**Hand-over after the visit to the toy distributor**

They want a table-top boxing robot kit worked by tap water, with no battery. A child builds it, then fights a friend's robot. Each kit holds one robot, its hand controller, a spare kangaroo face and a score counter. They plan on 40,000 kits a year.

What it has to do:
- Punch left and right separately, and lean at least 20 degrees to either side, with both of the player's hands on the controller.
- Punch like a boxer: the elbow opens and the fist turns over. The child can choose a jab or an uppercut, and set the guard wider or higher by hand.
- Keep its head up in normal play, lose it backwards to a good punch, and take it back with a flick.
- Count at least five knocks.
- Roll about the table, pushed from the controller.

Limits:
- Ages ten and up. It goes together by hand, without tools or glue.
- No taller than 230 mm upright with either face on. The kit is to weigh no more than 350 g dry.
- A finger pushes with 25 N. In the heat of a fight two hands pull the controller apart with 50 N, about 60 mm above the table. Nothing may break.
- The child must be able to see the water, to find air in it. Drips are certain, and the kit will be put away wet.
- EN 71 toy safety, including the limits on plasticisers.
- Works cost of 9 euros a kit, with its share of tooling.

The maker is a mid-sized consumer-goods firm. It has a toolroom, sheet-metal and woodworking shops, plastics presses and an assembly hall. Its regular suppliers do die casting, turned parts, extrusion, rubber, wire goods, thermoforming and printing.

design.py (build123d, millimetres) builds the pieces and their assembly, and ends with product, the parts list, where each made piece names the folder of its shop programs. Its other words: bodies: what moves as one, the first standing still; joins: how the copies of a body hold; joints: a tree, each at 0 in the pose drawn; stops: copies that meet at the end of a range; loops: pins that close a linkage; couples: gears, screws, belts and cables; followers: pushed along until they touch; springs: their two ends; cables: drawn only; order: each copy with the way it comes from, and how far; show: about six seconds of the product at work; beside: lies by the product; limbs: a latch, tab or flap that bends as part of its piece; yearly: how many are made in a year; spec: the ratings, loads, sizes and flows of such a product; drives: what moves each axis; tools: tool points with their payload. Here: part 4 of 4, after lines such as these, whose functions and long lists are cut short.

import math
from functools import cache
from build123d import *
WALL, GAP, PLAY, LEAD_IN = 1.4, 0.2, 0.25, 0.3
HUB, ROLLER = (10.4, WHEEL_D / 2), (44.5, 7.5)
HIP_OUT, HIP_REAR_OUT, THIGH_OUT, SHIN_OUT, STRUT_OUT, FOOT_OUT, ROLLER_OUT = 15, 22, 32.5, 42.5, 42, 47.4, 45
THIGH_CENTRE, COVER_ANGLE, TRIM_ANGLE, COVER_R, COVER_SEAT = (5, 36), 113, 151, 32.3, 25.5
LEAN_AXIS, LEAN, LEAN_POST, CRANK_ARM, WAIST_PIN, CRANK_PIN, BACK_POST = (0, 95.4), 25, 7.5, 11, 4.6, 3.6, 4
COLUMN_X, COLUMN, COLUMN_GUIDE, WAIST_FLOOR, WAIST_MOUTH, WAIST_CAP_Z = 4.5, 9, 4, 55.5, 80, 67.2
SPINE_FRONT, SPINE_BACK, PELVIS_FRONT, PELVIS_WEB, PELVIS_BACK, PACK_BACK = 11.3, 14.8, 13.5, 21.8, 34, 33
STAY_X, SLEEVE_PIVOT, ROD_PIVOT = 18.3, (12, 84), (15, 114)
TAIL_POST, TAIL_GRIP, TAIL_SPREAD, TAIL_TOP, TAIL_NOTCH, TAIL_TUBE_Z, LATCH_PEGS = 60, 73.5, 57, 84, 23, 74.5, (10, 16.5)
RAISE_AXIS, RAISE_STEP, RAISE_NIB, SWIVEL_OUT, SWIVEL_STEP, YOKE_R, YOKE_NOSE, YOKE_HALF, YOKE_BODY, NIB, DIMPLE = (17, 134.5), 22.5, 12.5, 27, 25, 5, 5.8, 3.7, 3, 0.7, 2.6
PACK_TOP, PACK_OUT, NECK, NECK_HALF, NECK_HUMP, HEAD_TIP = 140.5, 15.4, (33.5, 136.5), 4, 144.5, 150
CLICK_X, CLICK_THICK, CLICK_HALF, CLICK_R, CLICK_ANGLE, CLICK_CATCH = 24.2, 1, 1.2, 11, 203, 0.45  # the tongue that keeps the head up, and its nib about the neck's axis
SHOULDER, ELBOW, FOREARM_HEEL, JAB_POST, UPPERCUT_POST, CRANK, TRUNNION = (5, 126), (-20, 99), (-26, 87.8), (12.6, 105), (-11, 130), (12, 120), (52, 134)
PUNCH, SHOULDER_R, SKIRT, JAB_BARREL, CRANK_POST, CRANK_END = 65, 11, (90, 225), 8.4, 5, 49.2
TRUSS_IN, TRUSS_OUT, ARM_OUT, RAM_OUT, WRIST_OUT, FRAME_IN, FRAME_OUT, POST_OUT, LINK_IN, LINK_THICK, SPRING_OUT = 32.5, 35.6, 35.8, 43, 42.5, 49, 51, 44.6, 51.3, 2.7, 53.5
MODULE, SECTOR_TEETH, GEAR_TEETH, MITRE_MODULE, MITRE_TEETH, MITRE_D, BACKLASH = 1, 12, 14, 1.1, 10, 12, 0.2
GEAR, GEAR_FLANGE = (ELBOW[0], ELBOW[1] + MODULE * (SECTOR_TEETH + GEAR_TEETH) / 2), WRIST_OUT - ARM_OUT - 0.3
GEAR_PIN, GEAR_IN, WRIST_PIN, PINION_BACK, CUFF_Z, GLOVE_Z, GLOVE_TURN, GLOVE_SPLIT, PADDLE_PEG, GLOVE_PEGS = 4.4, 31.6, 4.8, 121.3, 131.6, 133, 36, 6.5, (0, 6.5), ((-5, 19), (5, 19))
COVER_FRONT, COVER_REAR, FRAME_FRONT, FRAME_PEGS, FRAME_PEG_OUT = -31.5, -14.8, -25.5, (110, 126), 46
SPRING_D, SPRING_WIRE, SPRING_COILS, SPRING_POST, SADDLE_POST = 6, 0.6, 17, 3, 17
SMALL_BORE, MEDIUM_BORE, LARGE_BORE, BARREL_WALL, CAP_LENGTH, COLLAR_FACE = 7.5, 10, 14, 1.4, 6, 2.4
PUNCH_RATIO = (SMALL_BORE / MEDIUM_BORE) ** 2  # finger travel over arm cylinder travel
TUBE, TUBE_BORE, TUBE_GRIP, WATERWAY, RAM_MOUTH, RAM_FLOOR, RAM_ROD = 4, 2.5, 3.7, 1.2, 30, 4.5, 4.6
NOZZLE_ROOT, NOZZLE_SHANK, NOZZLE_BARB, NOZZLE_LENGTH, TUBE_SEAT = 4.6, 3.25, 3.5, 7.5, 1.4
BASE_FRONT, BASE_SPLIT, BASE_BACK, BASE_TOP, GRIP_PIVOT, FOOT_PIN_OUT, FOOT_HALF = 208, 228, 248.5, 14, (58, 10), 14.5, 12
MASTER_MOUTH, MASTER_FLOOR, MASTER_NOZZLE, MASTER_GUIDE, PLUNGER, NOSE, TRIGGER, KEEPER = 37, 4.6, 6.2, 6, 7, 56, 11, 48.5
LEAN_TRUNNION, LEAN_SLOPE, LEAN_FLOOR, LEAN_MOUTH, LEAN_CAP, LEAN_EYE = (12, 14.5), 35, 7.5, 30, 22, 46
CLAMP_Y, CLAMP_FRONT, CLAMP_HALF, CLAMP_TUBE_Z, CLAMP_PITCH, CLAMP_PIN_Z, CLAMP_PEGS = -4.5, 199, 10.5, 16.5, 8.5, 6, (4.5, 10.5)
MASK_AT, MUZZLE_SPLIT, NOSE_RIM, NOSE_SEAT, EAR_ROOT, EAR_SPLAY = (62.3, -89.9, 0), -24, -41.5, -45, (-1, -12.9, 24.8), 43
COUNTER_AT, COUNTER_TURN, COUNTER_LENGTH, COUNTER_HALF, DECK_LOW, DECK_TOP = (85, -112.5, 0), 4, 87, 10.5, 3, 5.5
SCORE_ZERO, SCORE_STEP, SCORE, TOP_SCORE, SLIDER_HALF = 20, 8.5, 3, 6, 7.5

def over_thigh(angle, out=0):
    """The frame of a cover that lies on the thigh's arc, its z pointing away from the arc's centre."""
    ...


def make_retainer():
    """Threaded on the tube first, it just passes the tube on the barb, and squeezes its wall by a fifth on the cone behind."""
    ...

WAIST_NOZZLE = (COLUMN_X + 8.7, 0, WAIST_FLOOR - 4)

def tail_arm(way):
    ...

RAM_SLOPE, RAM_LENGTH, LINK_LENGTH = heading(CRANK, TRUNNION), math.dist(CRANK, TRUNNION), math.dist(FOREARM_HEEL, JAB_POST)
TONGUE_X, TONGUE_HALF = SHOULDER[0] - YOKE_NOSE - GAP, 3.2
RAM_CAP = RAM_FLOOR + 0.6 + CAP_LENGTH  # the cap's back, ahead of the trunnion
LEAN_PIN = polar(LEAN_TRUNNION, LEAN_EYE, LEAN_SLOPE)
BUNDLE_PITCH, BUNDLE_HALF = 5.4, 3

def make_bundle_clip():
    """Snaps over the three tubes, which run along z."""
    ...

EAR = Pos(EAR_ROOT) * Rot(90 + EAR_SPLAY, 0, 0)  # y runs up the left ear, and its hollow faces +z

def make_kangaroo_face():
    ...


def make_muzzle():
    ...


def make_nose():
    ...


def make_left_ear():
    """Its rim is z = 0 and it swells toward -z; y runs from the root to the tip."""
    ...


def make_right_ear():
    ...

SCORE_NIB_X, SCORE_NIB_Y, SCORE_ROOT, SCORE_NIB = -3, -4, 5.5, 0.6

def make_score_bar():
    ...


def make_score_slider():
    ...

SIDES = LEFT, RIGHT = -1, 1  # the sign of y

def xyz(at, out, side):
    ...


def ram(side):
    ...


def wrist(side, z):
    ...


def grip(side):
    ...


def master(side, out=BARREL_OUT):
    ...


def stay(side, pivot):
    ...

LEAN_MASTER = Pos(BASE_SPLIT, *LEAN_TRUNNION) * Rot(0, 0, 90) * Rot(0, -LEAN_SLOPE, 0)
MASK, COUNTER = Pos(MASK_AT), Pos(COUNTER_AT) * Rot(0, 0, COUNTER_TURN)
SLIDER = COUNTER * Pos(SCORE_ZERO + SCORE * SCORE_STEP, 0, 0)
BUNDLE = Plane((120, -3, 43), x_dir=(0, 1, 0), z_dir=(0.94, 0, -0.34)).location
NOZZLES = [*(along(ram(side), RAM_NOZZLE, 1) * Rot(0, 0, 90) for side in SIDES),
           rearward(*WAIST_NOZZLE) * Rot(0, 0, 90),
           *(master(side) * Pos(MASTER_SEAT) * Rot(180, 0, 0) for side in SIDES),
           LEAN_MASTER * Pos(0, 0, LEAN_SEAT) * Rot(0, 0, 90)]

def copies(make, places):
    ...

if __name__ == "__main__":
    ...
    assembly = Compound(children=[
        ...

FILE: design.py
        *copies(make_retainer, NOZZLES),  # Retainer
        BUNDLE * make_bundle_clip(),  # Bundle clip-1
        MASK * make_kangaroo_face(),  # Kangaroo face-1
        MASK * make_muzzle(),  # Muzzle-1
        MASK * make_nose(),  # Nose-1
        MASK * EAR * make_left_ear(),  # Left ear-1
        MASK * Pos(EAR_ROOT[0], -EAR_ROOT[1], EAR_ROOT[2]) * Rot(-90 - EAR_SPLAY, 0, 0) * make_right_ear(),  # Right ear-1
        COUNTER * make_score_bar(),  # Score bar-1
        SLIDER * make_score_slider(),  # Score slider-1
    ])


# ---------------------------------------------------------------- product

ORANGE, DARK, PALE, BLUE = "#e8622a plastic", "#4a4b54 plastic", "#dcdcda plastic", "#2f9fd8 translucent plastic"
HANDED = {ORANGE: ["thigh cover", "pack", "eye", "glove back", "glove palm", "end cap", "ear"],
          DARK: ["thigh", "shin", "upper arm", "forearm", "insert"],
          PALE: ["strut", "chest plate", "cheek", "truss", "forearm cover", "grip"]}
SINGLE = {ORANGE: ["Pelvis", "Tail latch", "Shoe", "Roller", "Crank pin", "Lean pin", "Spine", "Crest", "Elbow gear", "Wrist pinion", "Wrist pin", "Shoulder plug", "Elbow plug", "Link plug",
                   "Crank plug", "Arm rod", "Saddle", "Plunger", "Finger pad", "Rod bracket", "Rod ring", "Clamp latch", "Retainer", "Kangaroo face", "Muzzle", "Score slider"],
          DARK: ["Tail", "Wheel", "Wheel stay", "Roller fork", "Waist collar", "Waist piston", "Waist sleeve", "Chest frame", "Back plate", "Yoke", "Neck lever", "Face", "Link", "Link ring",
                 "Gear ring", "Swivel ring", "Trunnion pin", "Master collar", "Lean collar", "Lean rod", "Nose", "Score bar"],
          PALE: ["Belt", "Knee trim", "Sole", "Waist rod", "Head core", "Jaw", "Base front", "Base rear", "Keeper", "Clamp block"],
          BLUE: ["Waist cylinder", "Arm cylinder", "Punch master", "Lean master", "Fin", "Clamp pin", "Bundle clip"]}
SHARED_MOULDS = {**{f"{name} plug": "plug" for name in ("Shoulder", "Elbow", "Link")}, **{f"{name} ring": "ring" for name in ("Link", "Gear", "Swivel", "Rod")}}


def made(name, material, finish):
    return {"folder": SHARED_MOULDS.get(name, name.lower().replace(" ", "_")), "material": material, "finish": finish}


pieces = {name: made(name, "copolyester" if finish == BLUE else "ABS", finish) for finish in SINGLE
          for name in SINGLE[finish] + [f"{hand} {kind}" for kind in HANDED.get(finish, []) for hand in ("Left", "Right")]}
pieces.update({name: made(name, "rubber NBR", finish) for name, finish in (("Small cap", "black rubber"), ("Medium cap", "red rubber"), ("Large cap", "red rubber"))})
pieces["Return spring"] = made("Return spring", "stainless steel 304", "stainless steel")

X, Y, Z = (1, 0, 0), (0, 1, 0), (0, 0, 1)


def point(frame, x=0, y=0, z=0):
    return list((frame * Pos(x, y, z)).position)


def way(frame, x=0, y=0, z=0):
    return list(Vector(point(frame, x, y, z)) - frame.position)


def minus(vector):
    return [-v for v in vector]


def joint(name, kind, on, moves, at, axis, **more):
    return {"name": name, "type": kind, "on": on, "moves": moves, "at": list(at), "axis": list(axis), **more}


def put(copy, coming=None, travel=25):
    return {"put": [copy], **({"from": list(coming), "travel": travel} if coming else {})}


def group(name, *steps):
    return {"group": name, "steps": list(steps)}


def pressed(host, *guests):
    return [[guest, host, "press"] for guest in guests]


# Three closed water circuits and no electrics. A 25 N finger on a 10 mm master gives 3 bar and 13 N at the 7.5 mm slave: 0.09 N m
# at the upper arm, of which the return spring (0.42 N/mm; 3.4 N in guard, 7.6 N at full punch) takes its share.
# The caps' lips follow their bores when a rod is pushed aside in its guide; the spring returns the arm against their drag.
# A punch takes 0.44 ml and the softest tube swells by 0.36 ml at 3 bar; the trigger gives 0.86 ml, so the arm reaches its own stop first.
# 27 N on the 14 mm lean master gives 1.5 bar and 0.17 N m at the waist; leaning the other way works by suction, and gives 0.07 N m
# at 0.7 bar below the air's, with the cap's drag and the column's friction in its collar counted.
# The leaning trunk's weight asks 0.02 N m, and an outstretched arm's 0.01 N m.
PUNCH_BAR, LEAN_BAR, GRIP_PULL = 3, 1.5, 50  # the last in N: the player pulls the grips apart against the lean's stop
TUBE_FINISH = "#35b4dc plastic"
LEAN_WAY, DOWN = way(LEAN_MASTER, x=1), minus(Z)
DOWN_THE_GRIP = {LEFT: [["frame", [225, -37, 50], [0, 0.2, -1]], ["frame", [224, -24, 23], [-0.3, 0.7, -0.7]]],
                 RIGHT: [["right grip", [222, 42, 55], [-0.1, -0.8, -0.5]], ["frame", [223, 7, 39], [0.2, -0.5, -0.9]]]}
# An arm tube is clamped 100 from its master, for the grip's tilt, and latched 145 from its slave, for a shoulder that is raised, swung in and leaning away.
UP_TO_SHOULDER = {LEFT: [["frame", [56, -47, 84], [-0.3, -0.9, 0.5]], ["trunk", [69, -72, 118], [0.7, 0.1, 0.7]], ["trunk", [83, -52, 139], [-0.4, 0.9, 0.4]]],
                  RIGHT: [["frame", [63, 45, 79], [0.6, 1, 0.3]], ["trunk", [89, 67, 110], [0.3, -0.1, 1]], ["trunk", [93, 53, 134], [-0.5, -0.7, 0.7]]]}


def tube_end(body, frame, sign):
    """Over the nozzle's barb and under its retainer; sign is 1 where the tube leaves a nozzle, -1 where it arrives."""
    return [[body, point(frame, z=z), way(frame, z=sign)] for z in (TUBE_SEAT, NOZZLE_LENGTH)[::sign]]


def circuit(master_face, run, slave_face):
    """A bought tube of soft PVC, 4 x 2.5 and cut 360 long, and the column of water in it that joins the faces of two piston caps."""
    return [{"d": TUBE, "finish": TUBE_FINISH, "through": run}, {"d": WATERWAY - GAP, "finish": TUBE_FINISH, "through": [*master_face, *run, *slave_face]}]


def flow(nozzle_at, chamber, bar):
    """The way from a nozzle's mouth to the room behind its piston."""
    return {"of": "water", "bar": bar, "in": point(nozzle_at, z=NOZZLE_LENGTH - 0.5), "out": list(chamber), "bore": WATERWAY - GAP}


def clamp_run(offset):
    """From the controller's clamp to the clip at mid-span; offset is -1, 0 or 1 across."""
    y = CLAMP_Y + offset * CLAMP_PITCH
    return [*(["frame", [x, y, CLAMP_TUBE_Z], minus(X)] for x in (BASE_FRONT + 1, CLAMP_FRONT - 1)),
            *(["frame", point(BUNDLE, offset * BUNDLE_PITCH, 0, z), way(BUNDLE, z=-1)] for z in (BUNDLE_HALF, -BUNDLE_HALF))]


bodies = {"frame": [],
          "trunk": ["Spine-1", "Chest frame-1", "Left chest plate-1", "Right chest plate-1", "Left pack-1", "Right pack-1", "Back plate-1"],
          "head": ["Neck lever-1", "Head core-1", "Face-1", "Crest-1", "Jaw-1", "Left eye-1", "Right eye-1", "Left cheek-1", "Right cheek-1"],
          "waist piston": ["Waist piston-1", "Large cap-1", "Crank pin-1"],
          "right grip": ["Right grip-1", "Right insert-1", "Right end cap-1", "Fin-2", "Punch master-2", "Master collar-2", "Keeper-2", "Retainer-5", "Rod bracket-1", "Rod ring-1"],
          "lean master": ["Lean master-1", "Lean collar-1", "Retainer-6"],
          "lean rod": ["Lean rod-1", "Large cap-2"],
          "slider": ["Score slider-1"]}
joins = [*pressed("Pelvis-1", "Belt-1", "Tail-1", "Waist cylinder-1", "Lean pin-1"), *pressed("Waist cylinder-1", "Retainer-3"), *pressed("Waist piston-1", "Crank pin-1"),
         *pressed("Spine-1", "Chest frame-1", "Left pack-1", "Right pack-1", "Back plate-1"), *pressed("Left pack-1", "Right pack-1"), *pressed("Head core-1", "Neck lever-1"),
         *pressed("Face-1", "Crest-1", "Jaw-1"), ["Face-1", "Head core-1", "snap"], ["Large cap-1", "Waist piston-1", "snap"], ["Large cap-2", "Lean rod-1", "snap"],
         *pressed("Base front-1", "Base rear-1", "Left grip-1", "Clamp block-1", "Clamp pin-1"), *pressed("Base rear-1", "Left grip-1"), *pressed("Lean master-1", "Retainer-6"),
         *pressed("Rod bracket-1", "Right grip-1", "Rod ring-1"), *pressed("Kangaroo face-1", "Muzzle-1", "Left ear-1", "Right ear-1"), *pressed("Muzzle-1", "Nose-1"),
         ["Waist collar-1", "Waist cylinder-1", "snap"], ["Lean collar-1", "Lean master-1", "snap"], ["Score slider-1", "Score bar-1", "snap"]]
joints = [joint("lean", "hinge", "frame", "trunk", (SPINE_BACK + 2, *LEAN_AXIS), X, range=[-LEAN, LEAN]),
          joint("waist ram", "slide", "frame", "waist piston", (COLUMN_X, 0, WAIST_MOUTH), Z),
          joint("head tip", "hinge", "trunk", "head", xyz(NECK, 0, 0), Y, range=[0, HEAD_TIP], holds_by=["Neck lever-1", "Left pack-1"]),  # clicked in until a punch knocks it over
          joint("grip tilt", "hinge", "frame", "right grip", (BASE_SPLIT, *GRIP_PIVOT), X),
          joint("lean master swing", "hinge", "frame", "lean master", point(LEAN_MASTER), X),
          joint("lean plunger", "slide", "lean master", "lean rod", point(LEAN_MASTER, LEAN_MOUTH), minus(LEAN_WAY)),
          joint("score", "slide", "frame", "slider", point(SLIDER, z=DECK_LOW), way(COUNTER, x=1), range=[-SCORE * SCORE_STEP, (TOP_SCORE - SCORE) * SCORE_STEP], holds_by=["Score slider-1", "Score bar-1"])]
stops = [{"joint": "head tip", "at": at, "between": ["Neck lever-1", "Left pack-1"]} for at in (0, HEAD_TIP)]
stops += [{"joint": "lean", "at": at, "between": pair} for at in (-LEAN, LEAN) for pair in (["Spine-1", "Pelvis-1"], ["Right grip-1", "Base front-1"])]
stops += [{"joint": "score", "at": at, "between": ["Score slider-1", "Score bar-1"]} for at in joints[-1]["range"]]
loops = [{"between": ["trunk", "waist piston"], "type": "slot", "at": [SPINE_FRONT + 2, CRANK_ARM, LEAN_AXIS[1]], "axis": X, "along": Y},
         {"between": ["lean rod", "right grip"], "at": [BASE_SPLIT, *LEAN_PIN], "axis": X}]
couples = [{"follows": "lean plunger", "drive": "waist ram", "ratio": 1, "cable": True}]
# The player's hands power the drives: torques are at the pressures above, speeds those of a quick hand.
drives = [{"joint": "lean", "by": ["Waist cylinder-1", "Waist piston-1"], "rated": 0.07, "peak": 0.17, "speed": 150}]
limbs = [{"name": "score click", "of": "Score slider-1", "box": [[SCORE_NIB_X - 1.9, SCORE_NIB_Y - 1.9, DECK_LOW], [SCORE_ROOT, SCORE_NIB_Y + 1.9, 9]], "at": point(SLIDER, SCORE_ROOT, SCORE_NIB_Y, DECK_TOP + 0.7),
          "axis": way(SLIDER, y=1), "range": [0, 5.5]},
         {"name": "head click", "of": "Neck lever-1", "box": [[CLICK_X - 1.2, -CLICK_HALF - GAP, NECK[1] - 6], [CLICK_X + CLICK_THICK + GAP, CLICK_HALF + GAP, PACK_TOP]],
          "at": [CLICK_X + CLICK_THICK / 2, 0, PACK_TOP], "axis": minus(Y), "range": [0, 4]}]
followers = [{"joint": "score click", "between": ["score click", "Score bar-1"], "toward": -1}, {"joint": "head click", "between": ["head click", "Left pack-1"], "toward": -1}]
springs, tools, groups = [], [], []
flows = [flow(NOZZLES[2], (COLUMN_X, 0, WAIST_FLOOR + 1), LEAN_BAR), flow(NOZZLES[5], point(LEAN_MASTER, LEAN_FLOOR + 1), LEAN_BAR)]
cables = circuit([["lean rod", point(LEAN_MASTER, LEAN_CAP - CAP_LENGTH), minus(LEAN_WAY)], ["lean master", point(LEAN_MASTER, 1), minus(LEAN_WAY)]],
                 [*tube_end("lean master", NOZZLES[5], 1), ["frame", [229, -15, 52], [0.2, -1, 0]], ["frame", [235, -28, 37], [0.2, 0, -1]], ["frame", [228, -12, 18], [-0.7, 0.7, -0.2]], *clamp_run(0),
                                ["frame", [92, -1, 48], [-1, 0, 0.3]], ["frame", [TAIL_GRIP, 0, 72], Z], ["frame", [TAIL_GRIP, 0, 86], Z], ["frame", [59, 7, 103], [-1, 0.4, 0]],
                                ["frame", [44, 12, 80], [-0.1, 0, -1]], ["frame", [36, 5, 57], [-0.7, -0.3, -0.6]], *tube_end("frame", NOZZLES[2], -1)],
                 [["frame", [COLUMN_X + 1, 0, WAIST_NOZZLE[2]], minus(X)], ["frame", [COLUMN_X, 0, WAIST_NOZZLE[2] + 1], Z], ["waist piston", [COLUMN_X, 0, WAIST_CAP_Z - CAP_LENGTH], Z]])

for n, (s, hand) in enumerate(zip(SIDES, ("Left", "Right")), 1):
    the = lambda name: f"{hand} {name}-1" if name[0].islower() else f"{name}-{n}"
    its = lambda name: f"{hand.lower()} {name}"
    out, inward, holder = (0, s, 0), (0, -s, 0), "frame" if s == LEFT else "right grip"
    rear, barrel_way, glove_way = way(ram(s), x=1), way(master(s), x=1), way(wrist(s, 0), y=s)
    for body, names in {"wheel": ["Wheel"], "roller": ["Roller"], "sleeve": ["Waist sleeve"], "stay": ["Waist rod"], "yoke": ["Yoke"],
                        "truss": ["truss", "Shoulder plug", "Link plug", "Swivel ring"], "upper arm": ["upper arm", "Elbow plug", "Crank plug"],
                        "forearm": ["forearm", "forearm cover", "Link ring", "Gear ring"], "link": ["Link"], "gear": ["Elbow gear"],
                        "glove": ["Wrist pin", "Wrist pinion", "glove back", "glove palm"], "cylinder": ["Arm cylinder", "Saddle", "Trunnion pin", "Retainer", "Return spring"],
                        "rod": ["Arm rod", "Small cap"], "plunger": ["Plunger", "Medium cap", "Finger pad"]}.items():
        bodies[its(body)] = [the(name) for name in names]
    for host, guests in {"thigh": ["thigh cover", "Knee trim", "shin"], "shin": ["Shoe", "Wheel stay", "strut"], "Shoe": ["Sole"], "strut": ["Wheel stay", "Roller fork"],
                         "truss": ["Shoulder plug", "Link plug", "Swivel ring"], "upper arm": ["Elbow plug", "Crank plug"], "forearm": ["forearm cover", "Link ring", "Gear ring"],
                         "Wrist pin": ["Wrist pinion", "glove back"], "glove back": ["glove palm"], "Arm cylinder": ["Trunnion pin", "Retainer"],
                         "grip": ["insert", "end cap", "Fin", "Punch master", "Keeper"], "Plunger": ["Finger pad"]}.items():
        joins += pressed(the(host), *map(the, guests))
    joins += [*pressed(the("thigh"), "Belt-1", "Pelvis-1"), *pressed("Tail-1", the("Tail latch")), *pressed("Chest frame-1", the("chest plate")), *pressed("Face-1", the("eye"), the("cheek")),
              *pressed("Clamp block-1", the("Clamp latch")), *pressed(the("Punch master"), f"Retainer-{n + 3}")]
    joins += [[the(guest), the(host), "snap"] for guest, host in (("Small cap", "Arm rod"), ("Medium cap", "Plunger"), ("Saddle", "Arm cylinder"), ("Master collar", "Punch master"))]
    # With the shoulder both fully raised and swung in, the glove leans on the face, which the head's click bears, and the arm rests about 7 degrees out; the ranges are listed as independent
    joints += [joint(its("wheel"), "hinge", "frame", its("wheel"), xyz(HUB, FOOT_OUT, s), Y),
               joint(its("roller"), "hinge", "frame", its("roller"), xyz(ROLLER, ROLLER_OUT, s), Y),
               joint(its("sleeve swing"), "hinge", "frame", its("sleeve"), point(stay(s, SLEEVE_PIVOT), 5), X),
               joint(its("stay slide"), "slide", its("sleeve"), its("stay"), point(stay(s, SLEEVE_PIVOT), z=8), way(stay(s, SLEEVE_PIVOT), z=1)),
               joint(its("raise"), "hinge", "trunk", its("yoke"), (SHOULDER[0], s * RAISE_AXIS[0], RAISE_AXIS[1]), (s, 0, 0), range=[0, 2 * RAISE_STEP], holds_by=[the("Yoke"), "Spine-1"]),
               joint(its("swivel"), "hinge", its("yoke"), its("truss"), (SHOULDER[0], s * SWIVEL_OUT, RAISE_AXIS[1]), (0, 0, s), range=[-SWIVEL_STEP, SWIVEL_STEP], holds_by=[the("truss"), the("Yoke")]),
               joint(its("punch"), "hinge", its("truss"), its("upper arm"), xyz(SHOULDER, 40, s), Y, range=[0, PUNCH]),
               joint(its("elbow"), "hinge", its("upper arm"), its("forearm"), xyz(ELBOW, RAM_OUT, s), minus(Y)),
               joint(its("link swing"), "hinge", its("truss"), its("link"), xyz(JAB_POST, LINK_IN + 1, s), Y),
               joint(its("gear"), "hinge", its("forearm"), its("gear"), xyz(GEAR, ARM_OUT, s), minus(Y)),
               joint(its("twist"), "hinge", its("forearm"), its("glove"), point(wrist(s, FRAME_PEGS[1])), (0, 0, -s)),
               joint(its("cylinder swing"), "hinge", its("truss"), its("cylinder"), xyz(TRUNNION, TRUSS_IN, s), Y),
               joint(its("ram"), "slide", its("cylinder"), its("rod"), point(ram(s), -RAM_MOUTH), minus(rear)),
               joint(its("trigger"), "slide", holder, its("plunger"), point(master(s), -MASTER_MOUTH), barrel_way)]
    # For an uppercut the link is taken off with its plug and ring, and put on the upper arm's post: it then holds the elbow 57 degrees open,
    # and passes 1.2 behind the elbow's plug and 1.4 behind the cover's fins. Only the jab's setting is listed
    loops += [{"between": [its("stay"), "trunk"], "at": point(stay(s, ROD_PIVOT), -5), "axis": X},
              {"between": [its("link"), its("forearm")], "at": xyz(FOREARM_HEEL, LINK_IN + 1, s), "axis": Y},
              {"between": [its("rod"), its("upper arm")], "at": xyz(CRANK, RAM_OUT, s), "axis": Y}]
    couples += [{"follows": its("gear"), "drive": its("elbow"), "ratio": SECTOR_TEETH / GEAR_TEETH, "between": [the("Elbow gear"), the("upper arm")]},
                {"follows": its("twist"), "drive": its("gear"), "ratio": 1, "between": [the("Wrist pinion"), the("Elbow gear")]},
                {"follows": its("trigger"), "drive": its("ram"), "ratio": PUNCH_RATIO, "cable": True}]
    stops += [*({"joint": its("punch"), "at": at, "between": [the("upper arm"), the("truss")]} for at in (0, PUNCH)),
              *({"joint": its("raise"), "at": at, "between": [the("Yoke"), "Spine-1"]} for at in (0, 2 * RAISE_STEP)),
              *({"joint": its("swivel"), "at": at, "between": [the("truss"), the("Yoke")]} for at in (-SWIVEL_STEP, SWIVEL_STEP))]
    drives.append({"joint": its("punch"), "by": [the("Arm cylinder"), the("Arm rod")], "rated": 0.06, "peak": 0.085, "speed": 400})
    tools.append({"on": the("glove back"), "at": point(wrist(s, GLOVE_Z), z=29), "payload_kg": 0})
    limbs += [{"name": its("raise click"), "of": the("Yoke"), "box": [[SPINE_FRONT - 2, 3.1, -2.5], [SPINE_FRONT + 1, RAISE_NIB + 2, 2.5]],
               "at": [SPINE_FRONT - 0.75, s * (RAISE_AXIS[0] - 3.1), RAISE_AXIS[1]], "axis": (0, 0, -s), "range": [0, 5]},
              {"name": its("swivel click"), "of": the("truss"), "box": [[TONGUE_X - 1.7, s * SWIVEL_OUT - TONGUE_HALF - GAP, SHOULDER[1] - 1.6], [TONGUE_X + 1.1, s * SWIVEL_OUT + TONGUE_HALF + GAP, PACK_TOP]],
               "at": [TONGUE_X - 0.7, s * SWIVEL_OUT, SHOULDER[1] - 1.7], "axis": minus(Y), "range": [0, 4.5]}]
    followers += [{"joint": its("raise click"), "between": [its("raise click"), "Spine-1"], "toward": -1}, {"joint": its("swivel click"), "between": [its("swivel click"), the("Yoke")], "toward": -1}]
    springs.append({"copy": the("Return spring"), "from": [its("upper arm"), point(ram(s), SPRING_POST / 2 - RAM_LENGTH, RAM_OUT - SPRING_OUT)],
                    "to": [its("cylinder"), point(ram(s), -SADDLE_POST - SPRING_POST / 2, RAM_OUT - SPRING_OUT)]})
    flows += [flow(NOZZLES[n - 1], point(ram(s), -RAM_FLOOR + 0.5), PUNCH_BAR), flow(NOZZLES[n + 2], point(master(s), -MASTER_NOZZLE - 1), PUNCH_BAR)]
    notch = tail_arm(s) * Pos(TAIL_NOTCH, 0, TAIL_TUBE_Z)
    cables += circuit([[its("plunger"), point(master(s), CAP_LENGTH + 0.1 - MASTER_MOUTH), barrel_way], [holder, point(master(s), -MASTER_NOZZLE, 0, -3), way(master(s), z=-1)]],
                      [*tube_end(holder, NOZZLES[n + 2], 1), *DOWN_THE_GRIP[s],
                                        *clamp_run(s), ["frame", [98, s * 7, 56], [-0.75, s * 0.25, 0.6]], ["frame", point(notch, y=-s * 5), way(notch, y=s)], ["frame", point(notch, y=s * 5), way(notch, y=s)],
                                        *UP_TO_SHOULDER[s], *tube_end(its("cylinder"), NOZZLES[n - 1], -1)],
                      [[its("rod"), point(ram(s), CAP_LENGTH - RAM_CAP), minus(rear)]])
    cover_way, trim_way = (way(over_thigh(angle), z=1) for angle in (COVER_ANGLE, TRIM_ANGLE))
    groups += [group(its("foot"), put(the("shin")), put(the("Shoe"), DOWN), put(the("Sole"), DOWN), put(the("Wheel stay"), out), put(the("Wheel"), X)),
               group(its("trail"), put(the("strut")), put(the("Roller"), out), put(the("Roller fork"), out)),
               group(its("thigh"), put(the("thigh")), put(the("Knee trim"), trim_way), put(the("thigh cover"), cover_way)),
               group(its("leg"), put("@" + its("foot")), put("@" + its("trail"), inward), put("@" + its("thigh"), inward)),
               group(its("forearm"), put(the("forearm")), put(the("Wrist pinion"), inward), put(the("Wrist pin"), Z), put(the("Elbow gear"), inward), put(the("Gear ring"), inward),
                     put(the("forearm cover"), minus(X)), put(the("glove back"), glove_way), put(the("glove palm"), minus(glove_way))),
               group(its("piston"), put(the("Arm rod")), put(the("Saddle"), rear, 35), put(the("Small cap"), rear)),
               group(its("ram"), put(the("Arm cylinder")), put("@" + its("piston"), minus(rear), 35)),
               group(its("arm"), put(the("truss")), put(the("upper arm"), out), put(the("Shoulder plug"), out), put("@" + its("forearm"), out, 40), put(the("Elbow plug"), out), put(the("Link"), out),
                     put(the("Link plug"), out), put(the("Link ring"), out), put("@" + its("ram"), out), put(the("Trunnion pin"), inward), put(the("Crank plug"), out),
                     put(the("Return spring"), out, 15), put(the("Yoke"), Z), put(the("Swivel ring"), Z)),
               group(its("plunger"), put(the("Plunger")), put(the("Master collar"), barrel_way), put(the("Medium cap"), barrel_way), put(the("Finger pad"), minus(barrel_way))),
               group(its("master"), put(the("Punch master")), put("@" + its("plunger"), minus(barrel_way)), put(f"Retainer-{n + 3}", way(NOZZLES[n + 2], z=1))),
               group(its("grip"), put(the("grip")), put("@" + its("master"), inward), *(put(the(name), inward) for name in ("Keeper", "Fin", "insert", "end cap")))]

# A tube has no step of its own: it goes on with each retainer, which is threaded on it first
# Retainers 4 to 6: the tube goes on its master, which is then pumped full from a cup, nozzle up, before it goes into the controller.
# Retainers 1 to 3: the full tube goes on its slave, whose piston is right in (arm in guard, trunk leaning right over); the latches then close on it.
order = [*groups,
         group("waist piston", put("Waist piston-1"), put("Waist collar-1", DOWN), put("Large cap-1", DOWN)),
         group("waist ram", put("Waist cylinder-1"), put("@waist piston", Z)),
         group("mask", put("Face-1"), *(put(f"{name}-1", minus(X)) for name in ("Jaw", "Left cheek", "Right cheek", "Left eye", "Right eye", "Crest"))),
         group("pack", put("Left pack-1"), put("Neck lever-1", Y), put("Right pack-1", Y)),
         *(group(f"stay {n}", put(f"Waist sleeve-{n}"), put(f"Waist rod-{n}", way(stay(s, ROD_PIVOT), z=1), 30)) for n, s in enumerate(SIDES, 1)),
         group("lean piston", put("Lean rod-1"), put("Lean collar-1", LEAN_WAY), put("Large cap-2", minus(LEAN_WAY))),
         group("lean master", put("Lean master-1"), put("@lean piston", LEAN_WAY), put("Retainer-6", way(LEAN_MASTER, z=1)), put("Rod bracket-1", minus(X)), put("Rod ring-1", X), put("@right grip", Y, 30)),
         group("controller", put("Base front-1"), put("@lean master", X, 50), put("@left grip", X, 50), put("Base rear-1", X, 30), put("Clamp block-1", minus(X)), put("Clamp pin-1", minus(X)),
               put("Clamp latch-1", minus(Y), 8), put("Clamp latch-2", Y, 8)),
         group("kangaroo", put("Kangaroo face-1"), put("Muzzle-1", minus(X)), put("Nose-1", minus(X)), put("Left ear-1", X), put("Right ear-1", X)),
         group("counter", put("Score bar-1"), put("Score slider-1", Z)),
         put("Pelvis-1"), put("Tail-1", X), put("@stay 1", minus(X)), put("@stay 2", minus(X)), put("Spine-1", minus(X)), put("Lean pin-1", minus(X)),
         put("@waist ram", minus(X)), put("Crank pin-1", minus(X)), put("Belt-1", minus(X), 30), put("@left leg", minus(Y)), put("@right leg", Y), put("Back plate-1", X), put("@pack", X, 30),
         put("@left arm", minus(X), 80), put("@right arm", minus(X), 80), put("Chest frame-1", minus(X), 45), put("Left chest plate-1", minus(X), 35), put("Right chest plate-1", minus(X), 35),
         put("Head core-1", minus(X), 50), put("@mask", minus(X), 45), put("@controller", Z, 20),
         *(put(f"Retainer-{n}", way(NOZZLES[n - 1], z=1), 12) for n in (1, 2, 3)), put("Tail latch-1", Z, 15), put("Tail latch-2", Z, 15),
         put("Bundle clip-1", DOWN, 10), put("@kangaroo", Z, 20), put("@counter", Z, 20)]

shoulders = lambda name, angle: {f"{hand} {name}": angle for hand in ("left", "right")}

show = [({"left punch": PUNCH}, 0.5), ({"left punch": 0, "right punch": PUNCH}, 0.5), ({"right punch": 0, "lean": 20}, 0.5), ({"left punch": PUNCH}, 0.4),
        ({"left punch": 0, "lean": -20}, 0.7), ({"right punch": PUNCH}, 0.4), ({"right punch": 0, "lean": 0}, 0.5),
        (shoulders("swivel", -SWIVEL_STEP), 0.4), (shoulders("raise", RAISE_STEP), 0.4), ({"left punch": PUNCH}, 0.3), ({"left punch": 0}, 0.3), ({"right punch": PUNCH}, 0.3), ({"right punch": 0}, 0.3),
        (shoulders("raise", 0), 0.3), (shoulders("swivel", 0), 0.3), ({"head tip": HEAD_TIP, "score": SCORE_STEP}, 0.5), ({"head tip": 0}, 0.5)]

product = {
    "name": "Water-driven boxing robot kit",
    "yearly": 40000,
    "pieces": pieces, "bodies": bodies, "joins": joins, "joints": joints, "stops": stops, "loops": loops, "couples": couples,
    "limbs": limbs, "followers": followers, "springs": springs, "drives": drives, "tools": tools, "cables": cables, "order": order,
    "beside": ["Kangaroo face-1", "Muzzle-1", "Nose-1", "Left ear-1", "Right ear-1"],
    "show": [{"move": move, "seconds": seconds} for move, seconds in show],
    "spec": {"grams": 175 + 85 + 18,
             "loads": [{"in": name, "bar": bar} for name, bar in (("Arm cylinder-1", PUNCH_BAR), ("Punch master-1", PUNCH_BAR), ("Waist cylinder-1", LEAN_BAR), ("Lean master-1", LEAN_BAR))]
             + [{"on": f"{hand} grip-1", "newtons": GRIP_PULL, "way": [0, s, 0], "at": point(grip(s), BASE_SPLIT, s * 21, 60)} for s, hand in zip(SIDES, ("Left", "Right"))],
             "flows": flows},
}
